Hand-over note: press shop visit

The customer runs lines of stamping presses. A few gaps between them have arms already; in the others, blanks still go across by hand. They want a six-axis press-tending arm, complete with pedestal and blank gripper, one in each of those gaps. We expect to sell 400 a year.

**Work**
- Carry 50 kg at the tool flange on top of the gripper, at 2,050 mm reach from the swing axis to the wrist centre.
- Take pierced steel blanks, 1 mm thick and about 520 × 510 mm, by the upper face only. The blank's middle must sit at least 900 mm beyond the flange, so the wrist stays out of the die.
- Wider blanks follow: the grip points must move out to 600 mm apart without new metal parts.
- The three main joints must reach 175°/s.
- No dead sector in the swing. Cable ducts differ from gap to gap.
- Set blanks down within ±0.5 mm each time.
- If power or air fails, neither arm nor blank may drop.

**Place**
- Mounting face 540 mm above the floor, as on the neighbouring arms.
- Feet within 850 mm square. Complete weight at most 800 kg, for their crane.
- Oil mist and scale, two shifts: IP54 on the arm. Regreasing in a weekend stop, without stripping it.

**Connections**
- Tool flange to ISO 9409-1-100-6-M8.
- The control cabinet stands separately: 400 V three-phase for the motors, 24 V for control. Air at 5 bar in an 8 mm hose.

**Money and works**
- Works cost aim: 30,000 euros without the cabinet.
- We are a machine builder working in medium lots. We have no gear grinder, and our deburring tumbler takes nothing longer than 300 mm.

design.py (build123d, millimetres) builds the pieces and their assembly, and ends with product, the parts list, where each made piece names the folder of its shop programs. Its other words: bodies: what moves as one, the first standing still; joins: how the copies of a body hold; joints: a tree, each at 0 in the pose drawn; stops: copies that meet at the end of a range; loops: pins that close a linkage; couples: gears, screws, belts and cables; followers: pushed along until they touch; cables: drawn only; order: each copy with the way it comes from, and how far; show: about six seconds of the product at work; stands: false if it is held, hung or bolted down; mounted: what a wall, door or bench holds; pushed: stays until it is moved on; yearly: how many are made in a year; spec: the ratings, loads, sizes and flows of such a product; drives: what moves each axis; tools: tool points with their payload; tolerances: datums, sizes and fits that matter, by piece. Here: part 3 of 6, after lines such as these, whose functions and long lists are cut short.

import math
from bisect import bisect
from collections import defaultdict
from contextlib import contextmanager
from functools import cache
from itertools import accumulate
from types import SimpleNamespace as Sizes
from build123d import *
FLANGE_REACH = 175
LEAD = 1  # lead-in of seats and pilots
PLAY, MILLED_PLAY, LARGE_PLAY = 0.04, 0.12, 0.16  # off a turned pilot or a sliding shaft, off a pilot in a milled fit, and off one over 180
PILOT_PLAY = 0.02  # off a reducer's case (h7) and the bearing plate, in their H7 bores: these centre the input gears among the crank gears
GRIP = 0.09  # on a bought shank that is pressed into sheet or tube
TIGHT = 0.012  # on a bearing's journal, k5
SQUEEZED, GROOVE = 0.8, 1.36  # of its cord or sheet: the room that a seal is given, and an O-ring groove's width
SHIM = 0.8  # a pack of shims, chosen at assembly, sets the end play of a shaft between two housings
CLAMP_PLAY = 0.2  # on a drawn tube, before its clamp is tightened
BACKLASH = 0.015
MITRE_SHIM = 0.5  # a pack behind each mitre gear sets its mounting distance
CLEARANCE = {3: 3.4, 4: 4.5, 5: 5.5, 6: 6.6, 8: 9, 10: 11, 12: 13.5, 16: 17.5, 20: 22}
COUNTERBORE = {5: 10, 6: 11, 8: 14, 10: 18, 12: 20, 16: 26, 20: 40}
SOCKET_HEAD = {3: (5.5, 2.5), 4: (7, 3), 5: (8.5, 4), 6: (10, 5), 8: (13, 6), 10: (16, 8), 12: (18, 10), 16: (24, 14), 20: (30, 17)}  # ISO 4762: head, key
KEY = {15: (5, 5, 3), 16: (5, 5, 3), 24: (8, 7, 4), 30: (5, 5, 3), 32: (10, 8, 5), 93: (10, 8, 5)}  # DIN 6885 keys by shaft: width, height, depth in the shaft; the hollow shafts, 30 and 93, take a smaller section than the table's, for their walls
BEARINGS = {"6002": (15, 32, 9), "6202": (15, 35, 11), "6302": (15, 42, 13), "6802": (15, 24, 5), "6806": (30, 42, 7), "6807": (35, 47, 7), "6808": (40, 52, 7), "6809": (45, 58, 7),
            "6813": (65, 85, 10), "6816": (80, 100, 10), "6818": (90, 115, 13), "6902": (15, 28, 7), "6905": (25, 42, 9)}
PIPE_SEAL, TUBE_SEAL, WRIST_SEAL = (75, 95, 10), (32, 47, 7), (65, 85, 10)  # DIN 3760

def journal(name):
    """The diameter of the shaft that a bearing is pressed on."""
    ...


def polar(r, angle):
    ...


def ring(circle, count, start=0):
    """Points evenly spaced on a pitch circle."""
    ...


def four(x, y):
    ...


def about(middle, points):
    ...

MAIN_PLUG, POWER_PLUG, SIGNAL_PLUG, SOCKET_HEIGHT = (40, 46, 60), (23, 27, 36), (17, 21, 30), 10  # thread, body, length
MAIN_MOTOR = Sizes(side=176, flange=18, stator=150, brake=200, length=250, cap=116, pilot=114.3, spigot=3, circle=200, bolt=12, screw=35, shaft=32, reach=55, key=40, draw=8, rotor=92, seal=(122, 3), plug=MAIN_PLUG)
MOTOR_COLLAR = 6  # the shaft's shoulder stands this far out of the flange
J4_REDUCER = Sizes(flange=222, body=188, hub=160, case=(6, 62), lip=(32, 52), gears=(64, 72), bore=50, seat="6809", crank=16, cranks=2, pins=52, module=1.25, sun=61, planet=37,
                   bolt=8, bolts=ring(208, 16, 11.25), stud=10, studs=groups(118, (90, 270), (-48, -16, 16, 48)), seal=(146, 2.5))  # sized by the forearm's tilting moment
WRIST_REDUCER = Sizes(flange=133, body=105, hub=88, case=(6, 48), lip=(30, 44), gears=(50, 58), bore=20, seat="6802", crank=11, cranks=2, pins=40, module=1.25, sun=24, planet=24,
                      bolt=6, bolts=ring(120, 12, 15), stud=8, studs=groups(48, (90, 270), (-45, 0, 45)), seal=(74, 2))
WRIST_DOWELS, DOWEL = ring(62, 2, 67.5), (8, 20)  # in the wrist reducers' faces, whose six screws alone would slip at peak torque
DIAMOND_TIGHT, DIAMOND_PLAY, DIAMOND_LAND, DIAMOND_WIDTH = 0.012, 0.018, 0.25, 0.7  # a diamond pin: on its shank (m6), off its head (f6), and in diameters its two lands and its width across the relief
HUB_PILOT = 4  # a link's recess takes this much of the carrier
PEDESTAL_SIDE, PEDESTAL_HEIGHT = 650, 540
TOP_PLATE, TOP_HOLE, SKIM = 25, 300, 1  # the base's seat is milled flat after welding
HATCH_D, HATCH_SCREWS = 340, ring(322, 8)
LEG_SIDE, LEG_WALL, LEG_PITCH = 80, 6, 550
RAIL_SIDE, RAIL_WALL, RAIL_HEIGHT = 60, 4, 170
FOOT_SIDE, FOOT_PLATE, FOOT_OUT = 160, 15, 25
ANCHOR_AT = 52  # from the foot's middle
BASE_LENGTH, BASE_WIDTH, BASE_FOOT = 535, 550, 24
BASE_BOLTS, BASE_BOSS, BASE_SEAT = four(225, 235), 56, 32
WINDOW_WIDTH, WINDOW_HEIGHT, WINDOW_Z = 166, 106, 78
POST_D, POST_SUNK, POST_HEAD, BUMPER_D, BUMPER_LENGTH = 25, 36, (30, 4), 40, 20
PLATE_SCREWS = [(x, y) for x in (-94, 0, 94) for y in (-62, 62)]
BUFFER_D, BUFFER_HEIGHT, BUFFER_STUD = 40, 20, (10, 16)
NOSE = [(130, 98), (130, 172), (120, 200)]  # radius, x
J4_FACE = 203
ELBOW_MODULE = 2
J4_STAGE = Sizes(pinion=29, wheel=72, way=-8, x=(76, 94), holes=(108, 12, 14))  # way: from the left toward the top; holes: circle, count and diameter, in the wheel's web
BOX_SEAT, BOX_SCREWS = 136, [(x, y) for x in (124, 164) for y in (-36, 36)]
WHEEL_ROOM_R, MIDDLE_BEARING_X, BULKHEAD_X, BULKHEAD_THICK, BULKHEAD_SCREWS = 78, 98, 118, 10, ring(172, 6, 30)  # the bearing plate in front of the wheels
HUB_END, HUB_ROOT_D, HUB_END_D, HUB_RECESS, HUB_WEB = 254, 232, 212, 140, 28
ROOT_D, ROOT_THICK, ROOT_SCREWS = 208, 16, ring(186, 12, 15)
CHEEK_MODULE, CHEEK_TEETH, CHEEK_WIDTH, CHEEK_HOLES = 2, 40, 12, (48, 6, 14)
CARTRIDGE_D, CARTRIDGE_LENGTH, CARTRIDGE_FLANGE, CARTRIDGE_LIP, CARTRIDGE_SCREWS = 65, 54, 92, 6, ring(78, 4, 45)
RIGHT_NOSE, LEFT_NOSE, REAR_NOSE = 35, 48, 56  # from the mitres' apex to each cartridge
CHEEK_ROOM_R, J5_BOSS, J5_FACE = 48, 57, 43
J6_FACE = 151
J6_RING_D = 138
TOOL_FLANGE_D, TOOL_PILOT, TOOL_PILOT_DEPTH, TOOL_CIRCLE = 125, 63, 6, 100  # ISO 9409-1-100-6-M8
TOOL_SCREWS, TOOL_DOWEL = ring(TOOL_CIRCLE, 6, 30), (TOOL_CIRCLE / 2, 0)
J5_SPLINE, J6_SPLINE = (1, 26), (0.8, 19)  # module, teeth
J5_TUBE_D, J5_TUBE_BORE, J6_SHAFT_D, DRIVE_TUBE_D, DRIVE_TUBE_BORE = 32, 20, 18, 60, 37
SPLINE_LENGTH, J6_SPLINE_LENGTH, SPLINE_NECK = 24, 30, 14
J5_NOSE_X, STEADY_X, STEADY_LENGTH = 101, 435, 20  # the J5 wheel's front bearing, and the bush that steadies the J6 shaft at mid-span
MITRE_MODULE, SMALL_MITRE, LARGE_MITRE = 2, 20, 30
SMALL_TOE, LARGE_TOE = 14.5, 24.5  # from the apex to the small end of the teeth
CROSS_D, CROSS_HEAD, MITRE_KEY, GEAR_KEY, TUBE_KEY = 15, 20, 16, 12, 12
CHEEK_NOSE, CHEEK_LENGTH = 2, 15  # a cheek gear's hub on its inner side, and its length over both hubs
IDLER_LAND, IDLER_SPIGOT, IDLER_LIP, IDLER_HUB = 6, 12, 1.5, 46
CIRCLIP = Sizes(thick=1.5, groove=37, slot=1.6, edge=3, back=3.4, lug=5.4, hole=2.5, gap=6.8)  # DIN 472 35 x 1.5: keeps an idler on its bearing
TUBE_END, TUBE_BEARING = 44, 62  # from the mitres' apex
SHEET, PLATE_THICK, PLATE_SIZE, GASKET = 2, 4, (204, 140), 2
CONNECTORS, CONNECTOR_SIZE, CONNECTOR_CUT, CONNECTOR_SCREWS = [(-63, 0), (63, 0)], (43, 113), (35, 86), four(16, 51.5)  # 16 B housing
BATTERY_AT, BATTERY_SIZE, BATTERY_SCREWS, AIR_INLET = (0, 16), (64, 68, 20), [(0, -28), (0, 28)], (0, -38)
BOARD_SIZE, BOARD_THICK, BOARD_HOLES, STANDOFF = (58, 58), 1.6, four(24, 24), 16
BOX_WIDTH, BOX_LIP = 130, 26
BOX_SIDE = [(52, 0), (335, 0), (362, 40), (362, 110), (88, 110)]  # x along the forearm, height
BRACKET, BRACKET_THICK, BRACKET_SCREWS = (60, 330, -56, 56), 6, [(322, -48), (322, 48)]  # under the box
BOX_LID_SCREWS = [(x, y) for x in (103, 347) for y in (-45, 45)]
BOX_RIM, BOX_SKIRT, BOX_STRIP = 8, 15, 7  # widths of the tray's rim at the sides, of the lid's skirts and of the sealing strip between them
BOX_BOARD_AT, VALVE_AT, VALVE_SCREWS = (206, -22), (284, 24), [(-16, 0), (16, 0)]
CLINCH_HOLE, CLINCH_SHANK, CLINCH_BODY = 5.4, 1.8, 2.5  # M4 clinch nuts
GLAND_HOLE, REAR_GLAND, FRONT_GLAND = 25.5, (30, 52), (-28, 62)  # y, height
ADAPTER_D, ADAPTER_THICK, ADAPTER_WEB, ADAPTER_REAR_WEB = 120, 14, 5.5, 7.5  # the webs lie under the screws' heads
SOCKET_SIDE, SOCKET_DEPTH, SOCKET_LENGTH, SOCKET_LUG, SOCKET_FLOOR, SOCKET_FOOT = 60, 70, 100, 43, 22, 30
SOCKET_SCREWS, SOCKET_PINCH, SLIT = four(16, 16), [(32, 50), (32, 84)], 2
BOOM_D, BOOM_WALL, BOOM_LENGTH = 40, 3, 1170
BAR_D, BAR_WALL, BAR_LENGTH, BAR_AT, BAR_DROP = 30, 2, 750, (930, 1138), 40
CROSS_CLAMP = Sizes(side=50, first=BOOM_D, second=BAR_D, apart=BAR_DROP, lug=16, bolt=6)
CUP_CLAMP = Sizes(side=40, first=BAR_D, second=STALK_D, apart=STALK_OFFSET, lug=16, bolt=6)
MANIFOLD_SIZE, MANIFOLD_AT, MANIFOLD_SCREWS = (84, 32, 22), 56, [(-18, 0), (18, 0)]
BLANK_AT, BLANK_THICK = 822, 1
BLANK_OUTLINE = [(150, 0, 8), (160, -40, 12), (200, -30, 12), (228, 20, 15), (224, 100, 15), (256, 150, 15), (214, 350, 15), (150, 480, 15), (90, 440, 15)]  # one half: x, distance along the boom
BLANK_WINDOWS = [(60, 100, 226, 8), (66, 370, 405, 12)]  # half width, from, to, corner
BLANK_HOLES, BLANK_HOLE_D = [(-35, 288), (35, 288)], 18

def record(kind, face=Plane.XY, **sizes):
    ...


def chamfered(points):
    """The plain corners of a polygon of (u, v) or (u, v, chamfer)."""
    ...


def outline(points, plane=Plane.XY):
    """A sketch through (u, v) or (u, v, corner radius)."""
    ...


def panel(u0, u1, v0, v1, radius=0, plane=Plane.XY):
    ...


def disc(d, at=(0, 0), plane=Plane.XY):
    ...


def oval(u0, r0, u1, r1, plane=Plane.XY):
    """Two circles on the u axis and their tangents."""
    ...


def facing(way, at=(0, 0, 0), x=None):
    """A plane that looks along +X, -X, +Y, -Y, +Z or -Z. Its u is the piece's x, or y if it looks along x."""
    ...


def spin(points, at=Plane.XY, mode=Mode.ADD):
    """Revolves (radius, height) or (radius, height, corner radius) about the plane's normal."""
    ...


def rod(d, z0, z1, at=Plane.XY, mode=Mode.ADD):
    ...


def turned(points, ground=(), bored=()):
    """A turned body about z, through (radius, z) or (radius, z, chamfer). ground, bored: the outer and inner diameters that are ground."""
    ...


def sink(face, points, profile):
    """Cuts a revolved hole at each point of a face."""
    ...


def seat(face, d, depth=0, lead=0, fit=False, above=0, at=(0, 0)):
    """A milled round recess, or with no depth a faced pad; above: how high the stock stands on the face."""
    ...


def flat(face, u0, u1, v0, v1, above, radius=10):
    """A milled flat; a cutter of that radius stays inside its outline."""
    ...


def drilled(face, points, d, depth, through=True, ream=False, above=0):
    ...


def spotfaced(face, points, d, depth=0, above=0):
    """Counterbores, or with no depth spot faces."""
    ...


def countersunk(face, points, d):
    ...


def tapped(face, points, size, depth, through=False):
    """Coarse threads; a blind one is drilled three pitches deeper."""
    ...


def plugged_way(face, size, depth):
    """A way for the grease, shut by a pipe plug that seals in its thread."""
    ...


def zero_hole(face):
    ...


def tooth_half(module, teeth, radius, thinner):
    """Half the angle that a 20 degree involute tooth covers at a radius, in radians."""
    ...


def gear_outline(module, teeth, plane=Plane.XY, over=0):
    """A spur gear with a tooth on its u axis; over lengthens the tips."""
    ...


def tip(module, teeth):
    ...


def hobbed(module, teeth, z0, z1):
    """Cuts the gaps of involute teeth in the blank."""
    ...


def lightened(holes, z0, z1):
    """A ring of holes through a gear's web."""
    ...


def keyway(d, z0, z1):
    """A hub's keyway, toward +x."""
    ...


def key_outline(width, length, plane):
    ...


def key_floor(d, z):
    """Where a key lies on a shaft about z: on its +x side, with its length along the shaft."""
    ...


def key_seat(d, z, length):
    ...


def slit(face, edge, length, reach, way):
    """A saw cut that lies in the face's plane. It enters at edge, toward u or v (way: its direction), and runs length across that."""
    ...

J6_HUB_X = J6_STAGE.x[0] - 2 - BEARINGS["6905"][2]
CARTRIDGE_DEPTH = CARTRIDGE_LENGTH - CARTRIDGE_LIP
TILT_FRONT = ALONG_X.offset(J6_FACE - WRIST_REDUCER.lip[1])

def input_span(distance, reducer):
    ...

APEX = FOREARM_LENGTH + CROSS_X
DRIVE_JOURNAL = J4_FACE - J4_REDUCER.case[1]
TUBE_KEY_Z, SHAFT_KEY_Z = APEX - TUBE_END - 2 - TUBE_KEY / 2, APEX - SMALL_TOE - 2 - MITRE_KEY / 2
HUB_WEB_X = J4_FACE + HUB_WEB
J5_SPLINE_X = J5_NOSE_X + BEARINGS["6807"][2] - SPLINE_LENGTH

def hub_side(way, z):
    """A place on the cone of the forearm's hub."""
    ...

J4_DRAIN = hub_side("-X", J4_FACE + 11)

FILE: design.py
def make_j4_drive_tube():
    (_, seat_d, deep), width, end, (x0, x1), j4 = BEARINGS["6808"], BEARINGS["6809"][2], journal("6809") / 2, J4_STAGE.x, J4_REDUCER
    r, sun, tube, bore, (s0, s1) = tip(ELBOW_MODULE, J4_STAGE.wheel), tip(j4.module, j4.sun), DRIVE_TUBE_D / 2, DRIVE_TUBE_BORE / 2, input_span(J4_FACE, j4)
    middle, past, nose_d, floor = journal("6816") / 2, MIDDLE_BEARING_X + BEARINGS["6816"][2], BEARINGS["6807"][1], J5_NOSE_X + BEARINGS["6807"][2] + 1
    with BuildPart() as gear:
        turned([(seat_d / 2, x0, 0.8), (r, x0, 0.8), (r, x1, 0.8), (middle + 2.5, x1), (middle + 2.5, MIDDLE_BEARING_X), (middle, MIDDLE_BEARING_X), (middle, past, 0.8), (tube, past), (tube, s0), (sun, s0, 0.4),
                (sun, s1, 0.4), (end + 1.5, s1), (end + 1.5, DRIVE_JOURNAL), (end, DRIVE_JOURNAL), (end, DRIVE_JOURNAL + width, 0.8), (bore, DRIVE_JOURNAL + width, 0.8), (bore, floor), (nose_d / 2, floor),
                (nose_d / 2, J5_NOSE_X - 1), (seat_d / 2 - 2, J5_NOSE_X - 2), (seat_d / 2 - 2, x0 + deep), (seat_d / 2, x0 + deep)], ground=(2 * end, 2 * middle), bored=(seat_d, nose_d))
        lightened(J4_STAGE.holes, x0, x1)
        hobbed(ELBOW_MODULE, J4_STAGE.wheel, x0, x1)
        hobbed(j4.module, j4.sun, s0, s1)
    return gear.part


def make_bearing_plate():
    """Centred in the J4 reducer's bore; its bearing floats along the axis."""
    bore, r, front, rear = BEARINGS["6816"][1] / 2, (J4_REDUCER.body - PILOT_PLAY) / 2, Plane.XY.offset(BULKHEAD_X + BULKHEAD_THICK), MIDDLE_BEARING_X - 1
    with BuildPart() as bulkhead:
        turned([(bore, rear, LEAD), (bore + 9, rear, 0.5), (bore + 9, BULKHEAD_X), (r, BULKHEAD_X, LEAD), (r, front.origin.Z, 0.5), (bore, front.origin.Z, 0.5)])
        spotfaced(front, BULKHEAD_SCREWS, COUNTERBORE[5], 6)
        drilled(front.offset(-6), BULKHEAD_SCREWS, CLEARANCE[5], BULKHEAD_THICK - 6)
        drilled(front, ring(138, 6), 14, BULKHEAD_THICK)  # ways for the grease
    return bulkhead.part


def splined_end(spline, start, length, d):
    """The outside of a shaft's splined end and of the neck that the hob runs out in."""
    r = tip(*spline)
    neck = math.floor(2 * (r - 2.25 * spline[0]) - 0.1) / 2
    return [(r, start, 1), (r, start + length), (neck, start + length), (neck, start + length + SPLINE_NECK), (d / 2, start + length + SPLINE_NECK)]


def make_j5_tube():
    (d, _, width), r, start, bore = BEARINGS["6806"], journal("6806") / 2, J5_SPLINE_X, J5_TUBE_BORE / 2
    shoulder = APEX - REAR_NOSE - CARTRIDGE_LENGTH + BEARINGS["6302"][2] - width
    ends = splined_end(J5_SPLINE, start, SPLINE_LENGTH, J5_TUBE_D - 2)
    with BuildPart() as tube:
        turned([(bore, start), *ends, (J5_TUBE_D / 2, ends[-1][1] + 3), (J5_TUBE_D / 2, shoulder), (r, shoulder), (r, APEX - TUBE_END, 0.8), (bore, APEX - TUBE_END, LEAD)],
               ground=(2 * r, J5_TUBE_D), bored=(J5_TUBE_BORE,))
        hobbed(*J5_SPLINE, start, start + SPLINE_LENGTH)
        key_seat(d, TUBE_KEY_Z, TUBE_KEY)
    return tube.part


def make_j6_shaft():
    r, start, shoulder, end = journal("6902") / 2, J6_HUB_X + 4, APEX - RIGHT_NOSE - BEARINGS["6902"][2], APEX - SMALL_TOE - 0.5
    ends = splined_end(J6_SPLINE, start, J6_SPLINE_LENGTH, 2 * tip(*J6_SPLINE))
    with BuildPart() as shaft:
        turned([(0, start), *ends, (J6_SHAFT_D / 2, ends[-1][1] + 1.5), (J6_SHAFT_D / 2, shoulder), (r, shoulder), (r, end, 0.5), (0, end)], ground=(2 * r, J6_SHAFT_D))
        hobbed(*J6_SPLINE, start, start + J6_SPLINE_LENGTH)
        key_seat(CROSS_D, SHAFT_KEY_Z, MITRE_KEY)
        tapped(Plane.XY.offset(end), [(0, 0)], 6, 13)
    return shaft.part


def make_forearm_hub():
    j4, (_, seal, width), rear, nose = J4_REDUCER, TUBE_SEAL, J4_FACE - HUB_PILOT, NOSE[2][1] + 2
    with BuildPart() as hub:
        turned([(J5_TUBE_D / 2 + 3, J4_FACE, 1), (j4.hub / 2, J4_FACE), (j4.hub / 2, rear, LEAD), (j4.hub / 2 + 8, rear, 0.5), (j4.hub / 2 + 8, nose), (HUB_ROOT_D / 2, nose, 1.5), (HUB_END_D / 2, HUB_END, 1.5),
                (HUB_RECESS / 2, HUB_END, LEAD), (HUB_RECESS / 2, HUB_WEB_X), (seal / 2, HUB_WEB_X, 0.8), (seal / 2, HUB_WEB_X - width), (J5_TUBE_D / 2 + 3, HUB_WEB_X - width)])
        drilled(Plane.XY.offset(HUB_WEB_X), j4.studs, CLEARANCE[j4.stud], HUB_WEB)
        plugged_way(J4_DRAIN, 12, -J4_DRAIN.origin.X - J5_TUBE_D / 2)
        zero_hole(hub_side("+X", J4_FACE + 11))
        tapped(Plane.XY.offset(HUB_END), ROOT_SCREWS, 8, 18)
    return hub.part


# ================================================================ wrist cartridges and cheek gears: z = 0 at the mitres' apex, as on the right side
CARTRIDGE_END = RIGHT_NOSE + CARTRIDGE_LENGTH
SPACER_LENGTH = CARTRIDGE_LENGTH - 2 * BEARINGS["6302"][2]
MITRE_KEY_Z, GEAR_KEY_Z = SMALL_TOE + 2 + MITRE_KEY / 2, CARTRIDGE_END + CHEEK_LENGTH / 2 - 0.5
LEFT_SHIFT = LEFT_NOSE - RIGHT_NOSE
J5_JOURNAL = J5_FACE + WRIST_REDUCER.case[1]


def make_cartridge():
    (_, seat_d, width), r, lip = BEARINGS["6302"], (CARTRIDGE_D - PLAY) / 2, (CARTRIDGE_FLANGE - PLAY) / 2
    end = Plane.XY.offset(CARTRIDGE_LENGTH)
    with BuildPart() as sleeve:
        turned([(seat_d / 2, 0, 0.8), (r, 0, 1.5), (r, CARTRIDGE_DEPTH), (lip, CARTRIDGE_DEPTH, 0.5), (lip, CARTRIDGE_LENGTH, LEAD), (seat_d / 2, CARTRIDGE_LENGTH, 0.8), (seat_d / 2, CARTRIDGE_LENGTH - width),
                (seat_d / 2 - 2, CARTRIDGE_LENGTH - width), (seat_d / 2 - 2, width), (seat_d / 2, width)], ground=(2 * r,), bored=(seat_d,))
        drilled(end, CARTRIDGE_SCREWS, CLEARANCE[5], CARTRIDGE_LIP)
        countersunk(end, CARTRIDGE_SCREWS, 11.2)  # ISO 10642 M5
    return sleeve.part


def spacer(bore, d):
    with BuildPart() as ring_:
        turned([(bore / 2 + 0.1, 0, 0.3), (d / 2, 0, 0.3), (d / 2, SPACER_LENGTH, 0.3), (bore / 2 + 0.1, SPACER_LENGTH, 0.3)])
    return ring_.part


def make_shaft_spacer():
    return spacer(CROSS_D, 21)


def make_tube_spacer():
    return spacer(BEARINGS["6806"][0], 34)


def make_cross_shaft():
    r, end = journal("6302") / 2, CARTRIDGE_END + CHEEK_LENGTH - 0.5
    with BuildPart() as shaft:
        turned([(0, SMALL_TOE - 2), (CROSS_HEAD / 2, SMALL_TOE - 2, 0.5), (CROSS_HEAD / 2, SMALL_TOE), (r, SMALL_TOE), (r, end, 0.5), (0, end)], ground=(2 * r,))
        key_seat(CROSS_D, MITRE_KEY_Z, MITRE_KEY)
        key_seat(CROSS_D, GEAR_KEY_Z, GEAR_KEY)
        tapped(Plane.XY.offset(end), [(0, 0)], 6, 13)
    return shaft.part


def keyed_gear(module, teeth, width, holes=None):
    r, bore, hub = tip(module, teeth), (CROSS_D + PLAY) / 2, CROSS_D / 2 + 3.5
    with BuildPart() as gear:
        turned([(bore, 0, 0.5), (hub, 0), (hub, CHEEK_NOSE), (r, CHEEK_NOSE, 0.5), (r, CHEEK_NOSE + width, 0.5), (hub, CHEEK_NOSE + width), (hub, CHEEK_LENGTH), (bore, CHEEK_LENGTH, 0.5)], bored=(2 * bore,))
        if holes:
            lightened(holes, CHEEK_NOSE, CHEEK_NOSE + width)
        hobbed(module, teeth, CHEEK_NOSE, CHEEK_NOSE + width)
        keyway(CROSS_D, 0, CHEEK_LENGTH)
    return gear.part


def make_cheek_gear():
    return keyed_gear(CHEEK_MODULE, CHEEK_TEETH, CHEEK_WIDTH, CHEEK_HOLES)


def make_j6_input_gear():
    return keyed_gear(WRIST_REDUCER.module, WRIST_REDUCER.sun, CHEEK_WIDTH - 1)


def make_j5_input_shaft():
    reducer, r = WRIST_REDUCER, journal("6002") / 2
    sun, z0, z1 = tip(reducer.module, reducer.sun), J5_JOURNAL + 1, CARTRIDGE_END + LEFT_SHIFT
    start, end = J5_JOURNAL - BEARINGS[reducer.seat][2], z1 + CHEEK_LENGTH + BEARINGS["6002"][2]
    with BuildPart() as shaft:
        turned([(0, start), (r, start, 0.5), (r, J5_JOURNAL), (r + 2, J5_JOURNAL), (r + 2, z0), (sun, z0, 0.5), (sun, z1, 0.5), (r, z1), (r, end, 0.5), (0, end)], ground=(2 * r,))
        hobbed(reducer.module, reducer.sun, z0, z1)
        key_seat(CROSS_D, GEAR_KEY_Z + LEFT_SHIFT + 1, GEAR_KEY)
    return shaft.part


def make_idler():
    seat_d, width, r = BEARINGS["6202"][1] - TIGHT, BEARINGS["6202"][2], tip(CHEEK_MODULE, CHEEK_TEETH)
    hub, groove, past = IDLER_HUB / 2, CIRCLIP.groove / 2, width + CIRCLIP.slot
    end = past + CIRCLIP.edge
    with BuildPart() as gear:
        turned([(seat_d / 2 - 2.5, -IDLER_LIP), (r, -IDLER_LIP, 0.5), (r, width, 0.5), (hub, width), (hub, end, 0.5), (seat_d / 2, end, 0.8), (seat_d / 2, past), (groove, past), (groove, width), (seat_d / 2, width),
                (seat_d / 2, 0), (seat_d / 2 - 2.5, 0)], bored=(seat_d,))
        hobbed(CHEEK_MODULE, CHEEK_TEETH, -IDLER_LIP, width)
    return gear.part


def make_idler_pin():
    width, hole, spigot_r = BEARINGS["6202"][2], CLEARANCE[6] / 2, (IDLER_SPIGOT - PLAY) / 2
    with BuildPart() as pin:
        turned([(hole, -5.5), (spigot_r, -5.5, 0.5), (spigot_r, -3), (CROSS_D / 2 + 2.5, -3), (CROSS_D / 2 + 2.5, 0), (CROSS_D / 2, 0), (CROSS_D / 2, width - 0.5, 0.5), (hole, width - 0.5)])
    return pin.part


# ================================================================ J6 housing and flange: z = 0 at the wrist centre
J6_LIP = J6_FACE - WRIST_REDUCER.lip[0]
J6_RING_SEAT, J6_RING_END, FLANGE_SEAT = J6_LIP + 12, J6_FACE - HUB_PILOT - 2, J6_FACE + 8
J6_DRAIN = facing("-X", (-TOOL_FLANGE_D / 2, 0, FLANGE_SEAT))


def make_j6_ring():
    r, skirt, bore, rear = J6_RING_D / 2, WRIST_REDUCER.flange / 2 + 0.25, WRIST_REDUCER.body / 2 + 0.05, TILT_FRONT.origin.X + 0.5
    with BuildPart() as cap:
        turned([(skirt, rear, 0.5), (r, rear, 0.5), (r, J6_RING_END, 2), (bore, J6_RING_END, 0.5), (bore, J6_LIP, LEAD), (skirt, J6_LIP)])
        spotfaced(Plane.XY.offset(J6_RING_END), WRIST_REDUCER.bolts, COUNTERBORE[6], J6_RING_END - J6_RING_SEAT)
        drilled(Plane.XY.offset(J6_RING_SEAT), WRIST_REDUCER.bolts, CLEARANCE[6], J6_RING_SEAT - J6_LIP)
        zero_hole(facing("+X", (r, 0, J6_RING_SEAT)))
    return cap.part


def make_tool_flange():
    r, hub, rear, floor = TOOL_FLANGE_D / 2, WRIST_REDUCER.hub / 2, J6_FACE - HUB_PILOT, FLANGE_REACH - TOOL_PILOT_DEPTH
    face = Plane.XY.offset(FLANGE_REACH)
    with BuildPart() as flange:
        turned([(0, J6_FACE), (hub, J6_FACE), (hub, rear, LEAD), (r, rear, 1), (r, FLANGE_REACH, 1), (TOOL_PILOT / 2, FLANGE_REACH, 0.5), (TOOL_PILOT / 2, floor), (0, floor)])
        spotfaced(Plane.XY.offset(floor), WRIST_REDUCER.studs, COUNTERBORE[8], floor - FLANGE_SEAT)
        drilled(Plane.XY.offset(FLANGE_SEAT), WRIST_REDUCER.studs, CLEARANCE[8], FLANGE_SEAT - J6_FACE)
        drilled(facing("-Z", (0, 0, J6_FACE)), WRIST_DOWELS, DOWEL[0], DOWEL[1] / 2 + 1, through=False, ream=True)
        tapped(face, TOOL_SCREWS, 8, 17)
        drilled(face, [TOOL_DOWEL], 8, 10, through=False, ream=True)
        drilled(facing("-Z", (0, 0, J6_FACE)), [(0, 0)], 8, J6_DRAIN.origin.Z - J6_FACE + 3, through=False)
        plugged_way(J6_DRAIN, 8, r)
        zero_hole(facing("+X", (r, 0, J6_FACE + 3)))
    return flange.part


# ================================================================ pedestal
LEG_LENGTH, RAIL_LENGTH = PEDESTAL_HEIGHT - TOP_PLATE + SKIM - FOOT_PLATE, LEG_PITCH - LEG_SIDE


def plate(sketch, thickness):
    """A laser-cut plate on z = 0."""
    record("plate", sketch=sketch, thickness=thickness)
    extrude(sketch, thickness, dir=(0, 0, 1))


def pierced(face, *openings):
    return Face(face.outer_wire(), [opening.outer_wire() for opening in openings])


def square_tube(side, wall, length):
    record("sawn", section={"type": "box", "w": side, "h": side, "wall": wall, "r": 2 * wall}, z=(0, length))
    with BuildPart() as tube:
        with BuildSketch():
            RectangleRounded(side, side, 2 * wall)
            RectangleRounded(side - 2 * wall, side - 2 * wall, wall, mode=Mode.SUBTRACT)
        extrude(amount=length)
        drilled(facing("+X", (side / 2, 0, length / 2)), [(0, 0)], 6, wall + 1)  # vents the welded tube
    return tube.part


def make_leg():
    return square_tube(LEG_SIDE, LEG_WALL, LEG_LENGTH)


def make_top_rail():
    return square_tube(LEG_SIDE, LEG_WALL, RAIL_LENGTH)


def make_low_rail():
    return square_tube(RAIL_SIDE, RAIL_WALL, RAIL_LENGTH)


def make_foot():
    half = FOOT_SIDE / 2
    with BuildPart() as foot:
        plate(pierced(panel(-half, half, -half, half, 10), *(disc(18, at) for at in ((ANCHOR_AT, -ANCHOR_AT), (ANCHOR_AT, ANCHOR_AT), (-ANCHOR_AT, ANCHOR_AT)))), FOOT_PLATE)  # for M16 anchors
    return foot.part


def make_top_plate():
    half = PEDESTAL_SIDE / 2
    with BuildPart() as top:
        plate(pierced(panel(-half, half, -half, half, 15), disc(TOP_HOLE)), TOP_PLATE)
        seat_face, wide = facing("+Z", (0, 0, TOP_PLATE - SKIM), (-1, 0, 0)), BASE_WIDTH / 2 + 5
        flat(seat_face, -half - 18, wide, -wide, wide, SKIM, 8)
        tapped(seat_face, BASE_BOLTS, 20, TOP_PLATE - SKIM, through=True)
        tapped(facing("-Z"), HATCH_SCREWS, 6, 12)
    return top.part


def make_hatch():
    """Closes the base from below; behind it lie J1's output screws, the leads' clamp and the earth screw."""
    with BuildPart() as hatch:
        plate(pierced(disc(HATCH_D), *(disc(CLEARANCE[6], at) for at in HATCH_SCREWS)), SHEET)
    return hatch.part


def make_hatch_gasket():
    with BuildPart() as gasket:
        plate(pierced(disc(HATCH_D), disc(TOP_HOLE), *(disc(CLEARANCE[6], at) for at in HATCH_SCREWS)), GASKET)
    return gasket.part


# ================================================================ connector plate, elbow box and boards
def make_connector_plate():
    (w, h), (cut_w, cut_h), face = PLATE_SIZE, CONNECTOR_CUT, Plane.XY.offset(PLATE_THICK)
    cuts = [panel(u - cut_w / 2, u + cut_w / 2, v - cut_h / 2, v + cut_h / 2, 3) for u, v in CONNECTORS]
    with BuildPart() as sheet:
        plate(pierced(panel(-w / 2, w / 2, -h / 2, h / 2, 6), *cuts, disc(8, BATTERY_AT), disc(CLEARANCE[8], AIR_INLET), *(disc(CLEARANCE[5], at) for at in PLATE_SCREWS)), PLATE_THICK)
        tapped(face, [p for at in CONNECTORS for p in about(at, CONNECTOR_SCREWS)] + about(BATTERY_AT, BATTERY_SCREWS), 4, PLATE_THICK, through=True)
        drilled(face, about(BATTERY_AT, BOARD_HOLES), 4.2, PLATE_THICK)  # for clinch standoffs
    return sheet.part


def make_plate_gasket():
    (w, h), u, v = PLATE_SIZE, WINDOW_WIDTH / 2, WINDOW_HEIGHT / 2
    with BuildPart() as gasket:
        plate(pierced(panel(-w / 2, w / 2, -h / 2, h / 2, 6), panel(-u, u, -v, v, 14), *(disc(CLEARANCE[5], at) for at in PLATE_SCREWS)), GASKET)
    return gasket.part


def folded(path, width, plane):
    """A strip of sheet bent along its outside corners, with the metal to the left of the path and an inner radius of one thickness."""
    inner = []
    for k, p in enumerate(path):
        ways = [(Vector(*b) - Vector(*a)).normalized() for a, b in zip(path[max(k - 1, 0):k + 1], path[max(k, 1):k + 2])]
        left = sum((Vector(-w.Y, w.X) for w in ways), Vector()).normalized()
        inner.append(tuple(Vector(*p) + left * SHEET / left.dot(Vector(-ways[0].Y, ways[0].X)))[:2])
    bent = [[line[0], *((*p, radius) for p in line[1:-1]), line[-1]] for line, radius in ((path, 2 * SHEET), (inner, SHEET))]
    extrude(outline(bent[0] + bent[1][::-1], plane), width / 2, both=True)


(REAR_LOW, FRONT_LOW, FRONT_KINK, FRONT_HIGH, REAR_HIGH), BOX_TOP = BOX_SIDE, BOX_SIDE[-1][1]
TRAY_PATH = [(REAR_HIGH[0] + BOX_LIP, BOX_TOP - SHEET), (REAR_HIGH[0], BOX_TOP - SHEET), REAR_LOW, FRONT_LOW, FRONT_KINK, (FRONT_HIGH[0], BOX_TOP - SHEET), (FRONT_HIGH[0] - BOX_LIP, BOX_TOP - SHEET)]
TRAY_WIDTH = BOX_WIDTH - 4 * SHEET
TRAY_SIDE = [(*p, 2 * SHEET) for p in TRAY_PATH[1:-1]]
BOX_OPENING = (TRAY_PATH[0][0], TRAY_PATH[-1][0], BOX_RIM - TRAY_WIDTH / 2, TRAY_WIDTH / 2 - BOX_RIM)
TRAY_SLOPE = (Vector(TRAY_PATH[1][0], 0, TRAY_PATH[1][1]) - Vector(REAR_LOW[0], 0, 0)).normalized()
TRAY_REAR = Plane(Vector(REAR_LOW[0], REAR_GLAND[0], 0) + TRAY_SLOPE * REAR_GLAND[1], (0, 1, 0), (-TRAY_SLOPE.Z, 0, TRAY_SLOPE.X))
TRAY_FRONT = facing("+X", (FRONT_HIGH[0], *FRONT_GLAND))


def make_box_bracket():
    with BuildPart() as bracket:
        plate(pierced(panel(*BRACKET, 6), *(disc(CLEARANCE[6], at) for at in BOX_SCREWS), *(disc(11, at) for at in about(VALVE_AT, VALVE_SCREWS))), BRACKET_THICK)
        tapped(Plane.XY.offset(BRACKET_THICK), BRACKET_SCREWS, 5, BRACKET_THICK, through=True)
    return bracket.part


def make_box_tray():
    floor = Plane.XY.offset(SHEET)
    with BuildPart() as tray:
        folded(TRAY_PATH, TRAY_WIDTH - 2 * SHEET, Plane.XZ)
        for y in (TRAY_WIDTH / 2, SHEET - TRAY_WIDTH / 2):  # the sides, with welded seams
            extrude(outline(TRAY_SIDE, Plane.XZ.offset(-y)), SHEET)
        u0, u1, v0, v1 = BOX_OPENING
        for v in (v0 - BOX_RIM + SHEET, v1):
            extrude(panel(u0, u1, v, v + BOX_RIM - SHEET, plane=Plane.XY.offset(BOX_TOP - 2 * SHEET)), SHEET)
        for wall in (TRAY_REAR, TRAY_FRONT):
            drilled(wall, [(0, 0)], GLAND_HOLE, SHEET)
        drilled(floor, BOX_SCREWS, CLEARANCE[6], SHEET)
        drilled(floor, BRACKET_SCREWS, CLEARANCE[5], SHEET)
        drilled(floor, about(BOX_BOARD_AT, BOARD_HOLES), 4.2, SHEET)  # for clinch standoffs
        drilled(floor, about(VALVE_AT, VALVE_SCREWS), CLINCH_HOLE, SHEET)
        drilled(Plane.XY.offset(BOX_TOP - SHEET), BOX_LID_SCREWS, CLINCH_HOLE, SHEET)
    return tray.part


LID_SIDE = [REAR_LOW, FRONT_LOW, FRONT_KINK, (FRONT_HIGH[0], BOX_TOP + 1), (REAR_HIGH[0] - 2, BOX_TOP + 1), (REAR_HIGH[0] - 2, BOX_TOP - 3 * SHEET)]


def make_box_cover():
    half = BOX_WIDTH / 2
    with BuildPart() as cover:
        folded([(half, BOX_TOP - BOX_SKIRT), (half, BOX_TOP), (-half, BOX_TOP), (-half, BOX_TOP - BOX_SKIRT)], 4 * FRONT_HIGH[0], Plane.YZ)
        extrude(outline(LID_SIDE, Plane.XZ), BOX_WIDTH, both=True, mode=Mode.INTERSECT)
        drilled(Plane.XY.offset(BOX_TOP), BOX_LID_SCREWS, CLEARANCE[4], SHEET)
    return cover.part


def board():
    with BuildPart() as laminate:
        with BuildSketch():
            Rectangle(*BOARD_SIZE)
            with Locations(*BOARD_HOLES):
                Circle(1.6, mode=Mode.SUBTRACT)
        extrude(amount=BOARD_THICK)
    return laminate.part


def make_battery_board():
    return board()


def make_tool_board():
    return board()


# ================================================================ tool
ADAPTER_REAR = facing("-Z", (0, 0, ADAPTER_THICK - ADAPTER_REAR_WEB))
SOCKET_PINCHED = facing("+X", (SOCKET_SIDE / 2, 0, 0))
SOCKET_SIDES = [facing(side, (hand * SOCKET_SIDE / 2, 0, MANIFOLD_AT), (0, 0, 1)) for side, hand in (("-X", -1), ("+X", 1))]


def make_adapter_plate():
    r, pilot, face = ADAPTER_D / 2, (TOOL_PILOT - PLAY) / 2, Plane.XY.offset(ADAPTER_THICK)
    rear = facing("-Z", (0, 0, 1 - TOOL_PILOT_DEPTH))
    with BuildPart() as adapter:
        turned([(0, 1 - TOOL_PILOT_DEPTH), (pilot, 1 - TOOL_PILOT_DEPTH, LEAD), (pilot, 0), (r, 0, 1), (r, ADAPTER_THICK, 1), (0, ADAPTER_THICK)])
        spotfaced(face, TOOL_SCREWS, COUNTERBORE[8], ADAPTER_THICK - ADAPTER_WEB)
        drilled(Plane.XY.offset(ADAPTER_WEB), TOOL_SCREWS, CLEARANCE[8], ADAPTER_WEB)
        drilled(face, [TOOL_DOWEL], 8, ADAPTER_THICK, ream=True)
        spotfaced(rear, SOCKET_SCREWS, COUNTERBORE[6], ADAPTER_REAR.origin.Z - rear.origin.Z)
        drilled(ADAPTER_REAR, SOCKET_SCREWS, CLEARANCE[6], ADAPTER_REAR_WEB)
    return adapter.part


def bar(w, h, z0, z1, middle=(0, 0)):
    """A length of rectangular bar along z."""
    record("sawn", section={"type": "rect", "w": w, "h": h}, z=(z0, z1), middle=middle)
    extrude(panel(middle[0] - w / 2, middle[0] + w / 2, middle[1] - h / 2, middle[1] + h / 2, plane=Plane.XY.offset(z0)), z1 - z0)


def pinch(face, points, size, width):
    """A screw across a slit: clear on the head's side, tapped beyond."""
    spotfaced(face, points, COUNTERBORE[size], size + 1)
    drilled(face.offset(-size - 1), points, CLEARANCE[size], width / 2 - size - 1)
    tapped(face.offset(-width / 2), points, size, width / 2, through=True)


def make_boom_socket():
    with BuildPart() as socket:
        bar(SOCKET_SIDE, SOCKET_DEPTH, 0, SOCKET_LENGTH, (0, SOCKET_LUG - SOCKET_DEPTH / 2))
        seat(Plane.XY.offset(SOCKET_LENGTH), BOOM_D + CLAMP_PLAY, SOCKET_LENGTH - SOCKET_FLOOR, LEAD, fit=True)
        slit(Plane.XY.offset(SOCKET_FOOT), (0, SOCKET_LUG), SOCKET_SIDE + 2, SOCKET_LUG - 8, (0, -1))
        tapped(facing("-Z"), SOCKET_SCREWS, 6, 15)
        slit(facing("+X"), (SOCKET_LUG, SOCKET_LENGTH / 2), SOCKET_LENGTH + 2, SOCKET_LUG - BOOM_D / 2 + 2, (-1, 0))
        pinch(SOCKET_PINCHED, SOCKET_PINCH, 8, SOCKET_SIDE)
        for side in SOCKET_SIDES:
            tapped(side, MANIFOLD_SCREWS, 4, 6)
    return socket.part


def clamp_sides(sizes):
    """The clamp's ends, and its two faces with the pinch screw in each."""
    half, z0, z1 = sizes.side / 2, -sizes.first / 2 - sizes.lug, sizes.apart + sizes.second / 2 + sizes.lug
    return z0, z1, [(facing("+X", (half, 0, 0), (0, 0, 1)), (z1 - sizes.lug / 2, 0)), (facing("+Y", (0, half, 0), (0, 0, 1)), (z0 + sizes.lug / 2, 0))]


def clamp(sizes):
    """Two bores square to each other, along x and y, each with a slit and a pinch screw."""
    half, (z0, z1, sides) = sizes.side / 2, clamp_sides(sizes)
    (on_x, _), (on_y, _) = sides
    with BuildPart() as block:
        bar(sizes.side, sizes.side, z0, z1)
        seat(on_x, sizes.first + CLAMP_PLAY, sizes.side + 0.5, LEAD / 2, fit=True)
        seat(on_y, sizes.second + CLAMP_PLAY, sizes.side + 0.5, LEAD / 2, fit=True, at=(sizes.apart, 0))
        slit(on_y.offset(-half), (z0, 0), sizes.side + 2, sizes.lug + 2, (1, 0))
        slit(on_x.offset(-half), (z1, 0), sizes.side + 2, sizes.lug + 2, (-1, 0))
        for face, at in sides:
            pinch(face, [at], sizes.bolt, sizes.side)
    return block.part


def make_cross_clamp():
    return clamp(CROSS_CLAMP)


def make_cup_clamp():
    return clamp(CUP_CLAMP)


def round_tube(d, wall, length):
    record("sawn", section={"type": "tube", "d": d, "wall": wall}, z=(0, length))
    with BuildPart() as tube:
        with BuildSketch():
            Circle(d / 2)
            Circle(d / 2 - wall, mode=Mode.SUBTRACT)
        extrude(amount=length)
    return tube.part


def make_boom():
    return round_tube(BOOM_D, BOOM_WALL, BOOM_LENGTH)


def make_cross_tube():
    return round_tube(BAR_D, BAR_WALL, BAR_LENGTH)


def make_blank():
    edge = outline([(v, y, r) for y, v, r in BLANK_OUTLINE] + [(v, -y, r) for y, v, r in BLANK_OUTLINE[::-1]])
    with BuildPart() as blank:
        plate(pierced(edge, *(panel(v0, v1, -half, half, r) for half, v0, v1, r in BLANK_WINDOWS), *(disc(BLANK_HOLE_D, (v, y)) for y, v in BLANK_HOLES)), BLANK_THICK)
    return blank.part


# ================================================================ bought: servo motors
def revolved(points):
    """A plain bought part about z, through (radius, z) or (radius, z, chamfer)."""
    with BuildPart() as piece:
        spin(chamfered(points))
    return piece.part


def hoop(bore, d, z0, z1, edge=0):
    return revolved([(bore / 2, z0, edge), (d / 2, z0, edge), (d / 2, z1, edge), (bore / 2, z1, edge)])


def ring_groove(seal, way, z=0):
    """The groove of an O-ring in the face at z; way: the side on which the metal lies."""
    middle, half, floor = (seal[0] + seal[1]) / 2, GROOVE * seal[1] / 2, z + way * SQUEEZED * seal[1]
    spin([(middle - half, z), (middle + half, z), (middle + half, floor), (middle - half, floor)], mode=Mode.SUBTRACT)


def motor_sockets(motor):
    """The faces that carry the power and the encoder socket."""
    if motor is MAIN_MOTOR:
        return facing("+Y", (0, motor.side / 2 - 2, 24 - motor.brake)), facing("+Y", (0, motor.cap / 2 + 4, 24 - motor.length))
    return facing("-Z", (15, 0, -motor.length)), facing("-Z", (-16, 0, -motor.length))


def motor_rooms(motor):
    """Radii of the stator's bore and of the bearing seats, and the bearings' width."""
    return motor.side / 2 - 8, motor.shaft / 2 + 12, motor.flange - 1

def make_motor_housing(motor):
    half, (room, seat_r, width) = motor.side / 2, motor_rooms(motor)
    with BuildPart() as housing:
        for z0, z1, r, cut in ((-motor.flange, 0, half, 0.1), (-motor.stator, -motor.flange, half - 1, 0.22), (-motor.brake, -motor.stator, half - 2, 0.23)):
            extrude(outline(chamfered([(u, v, cut * motor.side) for u, v in four(r, r)]), Plane.XY.offset(z0)), z1 - z0)
        spin(chamfered([(0, -motor.length), (motor.cap / 2, -motor.length, 4), (motor.cap / 2, -motor.brake), (0, -motor.brake)]))
        spin(chamfered([(0, 0), (motor.pilot / 2 - PLAY / 2, 0), (motor.pilot / 2 - PLAY / 2, motor.spigot, 0.8), (0, motor.spigot)]))
        for face, (thread, d, _) in zip(motor_sockets(motor), (motor.plug, SIGNAL_PLUG)):
            rod(d + 2, -7 if motor is MAIN_MOTOR else -2, 0, face)
            rod(thread, 0, SOCKET_HEIGHT, face)
        shaft, shield, cap = motor.shaft / 2 + 3.2, -motor.stator - width, motor.cap / 2 - 8
        spin([(0, motor.spigot), (shaft, motor.spigot), (shaft, -1), (seat_r, -1), (seat_r, -1 - width), (room, -1 - width - 3), (room, 3 - motor.stator), (seat_r, -motor.stator), (seat_r, shield), (shaft + 6, shield),
              (shaft + 6, shield - 2), (room, shield - 2), (room, 4 - motor.brake), (cap, 4 - motor.brake), (cap, 4 - motor.length), (0, 4 - motor.length)], mode=Mode.SUBTRACT)
        ring_groove(motor.seal, -1)
        sink(Plane.XY, ring(motor.circle, 4, 45), [(0, 0), (CLEARANCE[motor.bolt] / 2, 0), (CLEARANCE[motor.bolt] / 2, -motor.flange), (COUNTERBORE[motor.bolt] / 2 + 1, -motor.flange),
                                                   (COUNTERBORE[motor.bolt] / 2 + 1, -motor.brake), (0, -motor.brake)])
    return housing.part


def make_motor_winding(motor):
    room = motor_rooms(motor)[0]
    return hoop(motor.rotor + 2, 2 * room, 8 - motor.stator, -motor.flange - 8, 3)


def make_motor_rotor(motor):
    r, journal, width = motor.shaft / 2 - 0.005, motor.shaft / 2 + 3, motor_rooms(motor)[2]
    front, rear, tail = -1 - width - 0.05, 0.05 - motor.stator, 16 - motor.length
    with BuildPart() as rotor:
        spin(chamfered([(0, motor.reach), (r, motor.reach, 1), (r, MOTOR_COLLAR), (journal, MOTOR_COLLAR), (journal, front), (journal + 3, front), (journal + 3, front - 12), (motor.rotor / 2, front - 12), (motor.rotor / 2, rear + 12),
                        (journal + 3, rear + 12), (journal + 3, rear), (journal, rear), (journal, -motor.brake), (4, -motor.brake), (4, tail + 2), (motor.cap / 2 - 12, tail + 2), (motor.cap / 2 - 12, tail), (0, tail)]))
        extrude(key_outline(KEY[motor.shaft][0], motor.key, key_floor(motor.shaft, MOTOR_COLLAR + 2 + motor.key / 2)), KEY[motor.shaft][1], dir=(1, 0, 0))
        sink(Plane.XY.offset(motor.reach), [(0, 0)], [(0, 0), (motor.draw / 2, 0), (motor.draw / 2, -3 * motor.draw), (0, -3 * motor.draw)])
    return rotor.part


def make_motor_bearing(motor):
    _, seat_r, width = motor_rooms(motor)
    return hoop(motor.shaft + 6.06, 2 * seat_r, 0, width, 0.5)


def make_motor_brake(motor):
    room, _, width = motor_rooms(motor)
    return hoop(motor.shaft + 7, 2 * room, 4 - motor.brake, -motor.stator - width - 3, 1)


def make_motor_encoder(motor):
    """The encoder's board, which faces the code disc on the rotor's tail."""
    with BuildPart() as encoder:
        rod(motor.cap - 16, 10 - motor.length, 11.6 - motor.length)
        extrude(panel(6, 16, -4, 4, plane=Plane.XY.offset(11.6 - motor.length)), 3)
    return encoder.part


def make_plug(sizes):
    thread, d, length = sizes
    return revolved([(thread / 2, 0), (d / 2, 0, 0.8), (d / 2, 14, 0.8), (d / 2 - 2, 14), (d / 2 - 2, length - 8), (d / 2 - 4, length), (0, length), (0, SOCKET_HEIGHT + 1), (thread / 2, SOCKET_HEIGHT + 1)])


# ================================================================ bought: cycloidal reducers
def crank_circle(reducer):
    return reducer.module * (reducer.sun + reducer.planet)


def pilot_radius(d):
    return (d - (LARGE_PLAY if d > 180 else MILLED_PLAY)) / 2


def case_ring(reducer):
    """The O-ring in a case's flange, inside its screws."""
    return reducer.body + 2, 2 if reducer.body > 180 else 1.5


def reducer_rooms(reducer):
    """Radii and heights inside a reducer: the main bearings' journal and seat, the pin ring, and a height by its share of the case."""
    wall, (z0, z1) = (reducer.body - reducer.hub) / 2, reducer.case
    return reducer.hub / 2 - 0.45 * wall, reducer.body / 2 - 0.35 * wall, reducer.hub / 2 - 0.1 * wall, lambda share: z0 + share * (z1 - z0)


def reducer_posts(reducer):
    return ring((reducer.bore + reducer.hub) / 2 + 8, reducer.cranks, 180 / reducer.cranks), reducer.hub / 7


def make_reducer_case(reducer):
    _, seat_r, pins, at = reducer_rooms(reducer)
    r, flange, (l0, l1) = (reducer.body - PILOT_PLAY) / 2, reducer.flange / 2, reducer.lip
    with BuildPart() as case:
        spin(chamfered([(seat_r, at(0)), (r, at(0), 1), (r, l0), (flange, l0, 1), (flange, l1, 1), (r, l1), (r, at(1), 1), (seat_r, at(1)), (seat_r, at(0.72)), (pins, at(0.72)), (pins, at(0.3)), (seat_r, at(0.3))]))
        sink(Plane.XY.offset(l1), reducer.bolts, [(0, 0), (CLEARANCE[reducer.bolt] / 2, 0), (CLEARANCE[reducer.bolt] / 2, l0 - l1), (0, l0 - l1)])
        ring_groove(case_ring(reducer), -1, l1)
        if reducer is WRIST_REDUCER:  # J5 mounts it by the other side
            ring_groove(case_ring(reducer), 1, l0)
    return case.part


def make_reducer_carrier(reducer):
    journal, _, _, at = reducer_rooms(reducer)
    r, bore, (posts, post) = pilot_radius(reducer.hub), reducer.bore / 2, reducer_posts(reducer)
    inner = [(bore, at(1))]
    if reducer.seat:
        _, outer, width = BEARINGS[reducer.seat]
        inner = [(outer / 2, at(1)), (outer / 2, at(1) - width), (max(bore, outer / 2 - 3), at(1) - width), (max(bore, outer / 2 - 3), at(1) - width - 1), (bore, at(1) - width - 1)]
        inner = list(dict.fromkeys(inner))
    with BuildPart() as carrier:
        spin(chamfered([(bore, 0, 0.5), (r, 0, 1), (r, at(0.14) - 0.05), (journal, at(0.14) - 0.05), (journal, at(0.31)), (bore, at(0.31))]))
        spin([(bore, at(0.7)), (journal, at(0.7)), (journal, at(0.88) + 0.05), (r, at(0.88) + 0.05), (r, at(1)), *inner])
        for where in posts:
            extrude(disc(post, where, Plane.XY.offset(at(0.31))), at(0.7) - at(0.31))
        ring_groove(reducer.seal, 1)
        deep = 1.5 * reducer.stud + 4
        sink(Plane.XY, reducer.studs, [(0, 0), (reducer.stud / 2, 0), (reducer.stud / 2, deep), (0, deep)])
        if reducer is WRIST_REDUCER:
            r, deep = (DOWEL[0] - TIGHT) / 2, DOWEL[1] / 2
            sink(Plane.XY, WRIST_DOWELS, [(0, 0), (r, 0), (r, deep), (0, deep)])
        sink(Plane.XY, ring(crank_circle(reducer), reducer.cranks), [(0, 0), (reducer.crank / 2 + 0.03, 0), (reducer.crank / 2 + 0.03, at(1)), (0, at(1))])
    return carrier.part


def make_reducer_crank(reducer):
    """A crank shaft with its spur gear, which is recessed round the shaft's end."""
    at, r, (g0, g1) = reducer_rooms(reducer)[3], reducer.crank / 2, reducer.gears
    with BuildPart() as crank:
        spin([(0, at(0.06)), (r, at(0.06)), (r, at(0.31) + 0.05), (r + 2, at(0.31) + 0.05), (r + 2, at(0.7) - 0.05), (r, at(0.7) - 0.05), (r, g1), (0, g1)])
        extrude(gear_outline(reducer.module, reducer.planet, Plane.XY.offset(g0)), g1 - g0)
        spin([(r * 0.9, g1 - 1.5), (r * 1.9, g1 - 1.5), (r * 1.9, g1), (r * 0.7, g1), (r * 0.7, g1 - 0.5), (r * 0.9, g1 - 0.5)], mode=Mode.SUBTRACT)
    return crank.part


def make_reducer_disc(reducer):
    # a cycloid disc; its lobes and the ring's pins aren't drawn
    _, _, pins, at = reducer_rooms(reducer)
    posts, post = reducer_posts(reducer)
    with BuildPart() as cycloid:
        extrude(pierced(disc(2 * pins - 1), disc(reducer.bore + 2), *(disc(post + 3, p) for p in posts), *(disc(reducer.crank + 4.1, p) for p in ring(crank_circle(reducer), reducer.cranks))), at(0.18) - at(0), dir=(0, 0, 1))
    return cycloid.part


def make_reducer_bearing(reducer):
    journal, seat_r, _, at = reducer_rooms(reducer)
    return hoop(2 * journal + 0.06, 2 * seat_r, 0, at(0.16) - at(0), 0.5)


def make_reducer_seal(reducer):
    """A lip seal in the case, which runs on the carrier's rim."""
    _, seat_r, _, at = reducer_rooms(reducer)
    r, z0, z1 = reducer.hub / 2, at(0), at(0.12)
    return revolved([(r + 1, z0), (seat_r, z0, 0.5), (seat_r, z1, 0.3), (seat_r - 1.2, z1), (seat_r - 1.2, z0 + 1.2), (r + 2.4, z0 + 1.2), (r + 1.9, z1 - 0.6), (r + 0.5, z1 - 0.6), (r - 0.25, z1 - 1.8)])


# ================================================================ bought: mitre gears, about z with the apex at the origin
def mitre(teeth, toe, hub, bore, back):
    """hub: the outside behind the teeth, and bore: the inside, from the back to the toe."""
    m, r = MITRE_MODULE, MITRE_MODULE * teeth / 2
    spread, points = math.sqrt(2), []
    for k in range(teeth):
        for side in (-1, 1):
            for rise in (-1.25, -0.5, 0.25, 1)[::-side]:
                angle = 360 * k / teeth + side * spread * math.degrees(tooth_half(m, teeth * spread, r * spread + rise * m, BACKLASH * m))
                points.append(polar((r + rise * m / spread) / (r - rise * m / spread), angle))
    heel, foot = (r + m / spread, r - m / spread), (r - 1.5 * m, r + 1.5 * m)
    with BuildPart() as gear:
        loft([outline([(u * z, v * z) for u, v in points], Plane.XY.offset(z)) for z in (toe, foot[1])], ruled=True)
        spin([(0, toe), (heel[0] * toe / heel[1] + 1, toe), (heel[0] + 1, heel[1] - 1), foot, (0, foot[1])], mode=Mode.INTERSECT)
        spin([(0, foot[1]), (hub[0][0], foot[1]), *hub, (0, back)])
        spin([(0, back), *bore, (0, toe)], mode=Mode.SUBTRACT)
    return gear.part


def make_small_mitre():
    r, back = (CROSS_D + PLAY) / 2, RIGHT_NOSE - MITRE_SHIM
    with BuildPart() as gear:
        add(mitre(SMALL_MITRE, SMALL_TOE, [(12, back - 1), (10.5, back - 1), (10.5, back)], [(r, back), (r, SMALL_TOE + 0.5), (r + 0.5, SMALL_TOE)], back))
        keyway(CROSS_D, SMALL_TOE, back)
    return gear.part


def make_large_mitre():
    r, floor, back = (CROSS_D + PLAY) / 2, SMALL_TOE + LEFT_SHIFT, LEFT_NOSE - MITRE_SHIM
    with BuildPart() as gear:
        add(mitre(LARGE_MITRE, LARGE_TOE, [(16, back - 1), (10.5, back - 1), (10.5, back)], [(r, back), (r, floor + 0.5), (r + 0.5, floor), (11, floor), (11, LARGE_TOE)], back))
        keyway(CROSS_D, LARGE_TOE, back)
    return gear.part


SET_SCREW = facing("+Y", (0, 23, 50))


def make_hollow_mitre():
    (_, seat_d, width), d = BEARINGS["6902"], BEARINGS["6806"][0]
    r, floor, grip, back = (d + PLAY) / 2, RIGHT_NOSE + width, (seat_d - TIGHT) / 2, TUBE_BEARING - MITRE_SHIM
    hub = [(SET_SCREW.origin.Y, REAR_NOSE - 1), (20, REAR_NOSE - 1), (20, back - 1), (17, back - 1), (17, back)]
    with BuildPart() as gear:
        add(mitre(LARGE_MITRE, LARGE_TOE, hub, [(r, back), (r, TUBE_END - 0.5), (12, TUBE_END - 0.5), (12, floor), (grip, floor), (grip, LARGE_TOE)], back))
        keyway(d, TUBE_END, back)
        rod(5, -10, 1, SET_SCREW, Mode.SUBTRACT)
    return gear.part


# ================================================================ bought: bearings, seals, keys and screws
def bearing_ring(name, outer):
    """The outer ring carries the row of balls."""
    bore, d, width = BEARINGS[name]
    middle, ball, edge = (bore + d) / 4, min(0.15 * (d - bore), 0.36 * width), 0.6
    with BuildPart() as race:
        r0, r1 = (middle + 0.66 * ball, d / 2) if outer else (bore / 2, middle - 0.66 * ball)
        spin(chamfered([(r0, 0, edge * (not outer)), (r1, 0, edge * outer), (r1, width, edge * outer), (r0, width, edge * (not outer))]))
        with Locations((0, 0, width / 2)):
            Torus(middle, ball + 0.04 * (not outer), mode=Mode.ADD if outer else Mode.SUBTRACT)
    return race.part


def make_inner_ring(name):
    return bearing_ring(name, False)


def make_outer_ring(name):
    return bearing_ring(name, True)


def make_shaft_seal(sizes):
    r, outer, width = sizes[0] / 2, sizes[1] / 2 + 0.12, sizes[2]  # the rubber jacket is oversize
    return revolved([(r + 1, 0), (outer, 0, 0.6), (outer, width, 0.6), (outer - 1.8, width), (outer - 1.8, 1.8), (r + 2.8, 1.8), (r + 2.2, width - 1), (r + 0.6, width - 1), (r - 0.2, width - 2.4)])


def make_o_ring(bore, cord):
    with BuildPart() as seal:
        Torus((bore + cord) / 2, cord / 2)
    return seal.part


def make_key(d, length):
    with BuildPart() as key:
        extrude(key_outline(KEY[d][0], length, Plane.XY), KEY[d][1], dir=(0, 0, 1))
    return key.part


def hexagon(across, z0, z1, mode=Mode.ADD):
    extrude(outline(ring(across / math.cos(math.pi / 6), 6), Plane.XY.offset(z0)), z1 - z0, mode=mode)


def shank(size, length):
    edge = min(0.6, 0.12 * size)
    return [(0, -length), (size / 2 - edge, -length), (size / 2, edge - length)]


def make_screw(size, length):
    d, across = SOCKET_HEAD[size]
    with BuildPart() as screw:
        spin([*shank(size, length), (size / 2, 0), (d / 2, 0), (d / 2, 0.9 * size), (d / 2 - 0.1 * size, size), (0, size)])
        hexagon(across, 0.45 * size, size, Mode.SUBTRACT)
    return screw.part


def make_countersunk_screw():
    with BuildPart() as screw:
        spin([*shank(5, 16), (2.5, -3.1), (5.6, 0), (0, 0)])
        hexagon(3, -2.2, 0, Mode.SUBTRACT)
    return screw.part


def make_button_screw():
    with BuildPart() as screw:
        spin([*shank(4, 8), (2, 0), (3.8, 0), (3.8, 0.35), (3.2, 1.3), (1.7, 2.2), (0, 2.2)])
        hexagon(2.5, 0.9, 2.2, Mode.SUBTRACT)
    return screw.part


def make_set_screw():
    with BuildPart() as screw:
        spin([*shank(5, 8), (2.5, 0), (0, 0)])
        hexagon(2.5, -2.6, 0, Mode.SUBTRACT)
    return screw.part


def make_washer(bore, d, thickness):
    return hoop(bore, d, 0, thickness)


def make_circlip():
    """Sprung into its groove, with its gap toward -y."""
    r, clip = CIRCLIP.groove / 2, CIRCLIP
    reach, across = r - clip.lug + clip.hole, clip.gap / 2 + clip.hole
    turn = math.asin(across / reach)
    with BuildPart() as circlip:
        with BuildSketch():
            Circle(r)
            with Locations((0, -0.2 * clip.back)):
                Circle(r - 0.8 * clip.back, mode=Mode.SUBTRACT)
            with Locations(Rot(0, 0, math.degrees(turn)) * Pos(-clip.gap / 4, -r)):
                Rectangle(2 * clip.hole + clip.gap / 2, 2 * clip.lug)
            mirror(about=Plane.YZ)
            Circle(r, mode=Mode.INTERSECT)
            Rectangle(clip.gap, 2 * r, align=(Align.CENTER, Align.MAX), mode=Mode.SUBTRACT)
            with Locations(*((side * across, -reach * math.cos(turn)) for side in (-1, 1))):
                Circle(clip.hole / 2, mode=Mode.SUBTRACT)
        extrude(amount=clip.thick)
    return circlip.part


def make_dowel(d, length):
    return revolved([(0, 0), (d / 2, 0, d / 10), (d / 2, length, d / 10), (0, length)])


def make_diamond_pin(d, length):
    """The shank is the lower half. The head bears on two lands toward y, and is relieved along x."""
    foot, head, land, half = (d + DIAMOND_TIGHT) / 2, (d - DIAMOND_PLAY) / 2, DIAMOND_LAND * d / 2, DIAMOND_WIDTH * d / 2
    with BuildPart() as pin:
        spin([(0, 0), (foot, 0, d / 10), (foot, length / 2), (head, length / 2), (head, length, d / 10), (0, length)])
        for hand in (-1, 1):
            relief = [(hand * x, y) for x, y in ((half, 0), (land, head), (d, head), (d, -head), (land, -head))]
            extrude(outline(relief, Plane.XY.offset(length / 2)), length / 2, mode=Mode.SUBTRACT)
    return pin.part


def make_clinch_nut():
    """z = 0 on the sheet, the shank in it."""
    r = (CLINCH_HOLE + GRIP) / 2
    return revolved([(2, -CLINCH_SHANK), (r, -CLINCH_SHANK), (r, 0), (4, 0), (4, CLINCH_BODY, 0.4), (2, CLINCH_BODY)])


def make_tube_plug(d, wall):
    """z = 0 on the tube's end."""
    r = (d + GRIP) / 2 - wall
    return revolved([(0, 0), (r - 2, 0), (r - 2, -12), (r, -12, 1), (r, 0), (d / 2, 0), (d / 2, 3, 1), (0, 3)])


def make_standoff():
    return hoop(3, 4.2, 0, STANDOFF)


# ================================================================ bought: fittings, electrics and vacuum parts
def make_grease_nipple():
    with BuildPart() as nipple:
        spin([*shank(6, 5.5), (3, 0), (2.6, 3), (2.2, 6), (3.25, 8), (2, 10.5), (0, 10.5)])
        hexagon(7, 0, 3)
    return nipple.part


def make_screw_plug(size, length):
    with BuildPart() as plug:
        spin([*shank(size, length), (size / 2, 0), (size / 2 + 2, 0), (size / 2 + 2, 3), (0, 3)])
        hexagon(size / 2, -2, 3, Mode.SUBTRACT)
    return plug.part


LUG_THICK, LUG_LENGTH, LUG_BARREL = 1, 20, 5
TOOTHED_WASHER = (6.4, 11, 0.7)  # DIN 6798 A; drawn flat, without its teeth


def make_earth_lug():
    """A ring terminal: the screw at the origin, the wire along x."""
    with BuildPart() as lug:
        extrude(oval(0, 5.5, LUG_LENGTH - 4, 2), LUG_THICK)
        rod(LUG_BARREL, LUG_LENGTH / 2, LUG_LENGTH, facing("+X", (0, 0, LUG_BARREL / 2 + 0.5)))
        rod(6.4, 0, LUG_THICK, mode=Mode.SUBTRACT)
    return lug.part


def make_shim(bearing):
    outer = BEARINGS[bearing][1]
    return hoop(outer - 8, outer - 0.2, 0, SHIM)


def make_mitre_shim(bore):
    return hoop(bore + 0.1, bore + 6, 0, MITRE_SHIM)


def make_bumper():
    return hoop(POST_D + 0.2, BUMPER_D, 0, BUMPER_LENGTH, 1)


def make_buffer():
    """z = 0 on the steel plate that the urethane is bonded to."""
    with BuildPart() as buffer:
        spin([*shank(*BUFFER_STUD), (BUFFER_STUD[0] / 2, 0), (BUFFER_D / 2, 0), (BUFFER_D / 2, BUFFER_HEIGHT, 3), (0, BUFFER_HEIGHT)])
    return buffer.part


def make_pipe_plug(size):
    with BuildPart() as plug:
        spin([*shank(size, size), (size / 2, 0), (0, 0)])
        hexagon(size / 2, -size / 2, 0, Mode.SUBTRACT)
    return plug.part


def casing(size, radius, holes=(), screw=4, lug=None):
    """A bought box on z = 0 with holes for its screws; lug: how thick it is under their heads."""
    w, h, height = size
    with BuildPart() as box:
        extrude(panel(-w / 2, w / 2, -h / 2, h / 2, radius), height)
        fillet(box.edges().group_by(Axis.Z)[-1], radius / 2)
        r, bore = CLEARANCE[screw] / 2, SOCKET_HEAD[screw][0] / 2 + 0.75
        sink(Plane.XY, holes, [(0, 0), (r, 0), (r, lug), (bore, lug), (bore, height), (0, height)])
    return box.part


HOOD_HEIGHT, HOOD_INSERT = 86, 14
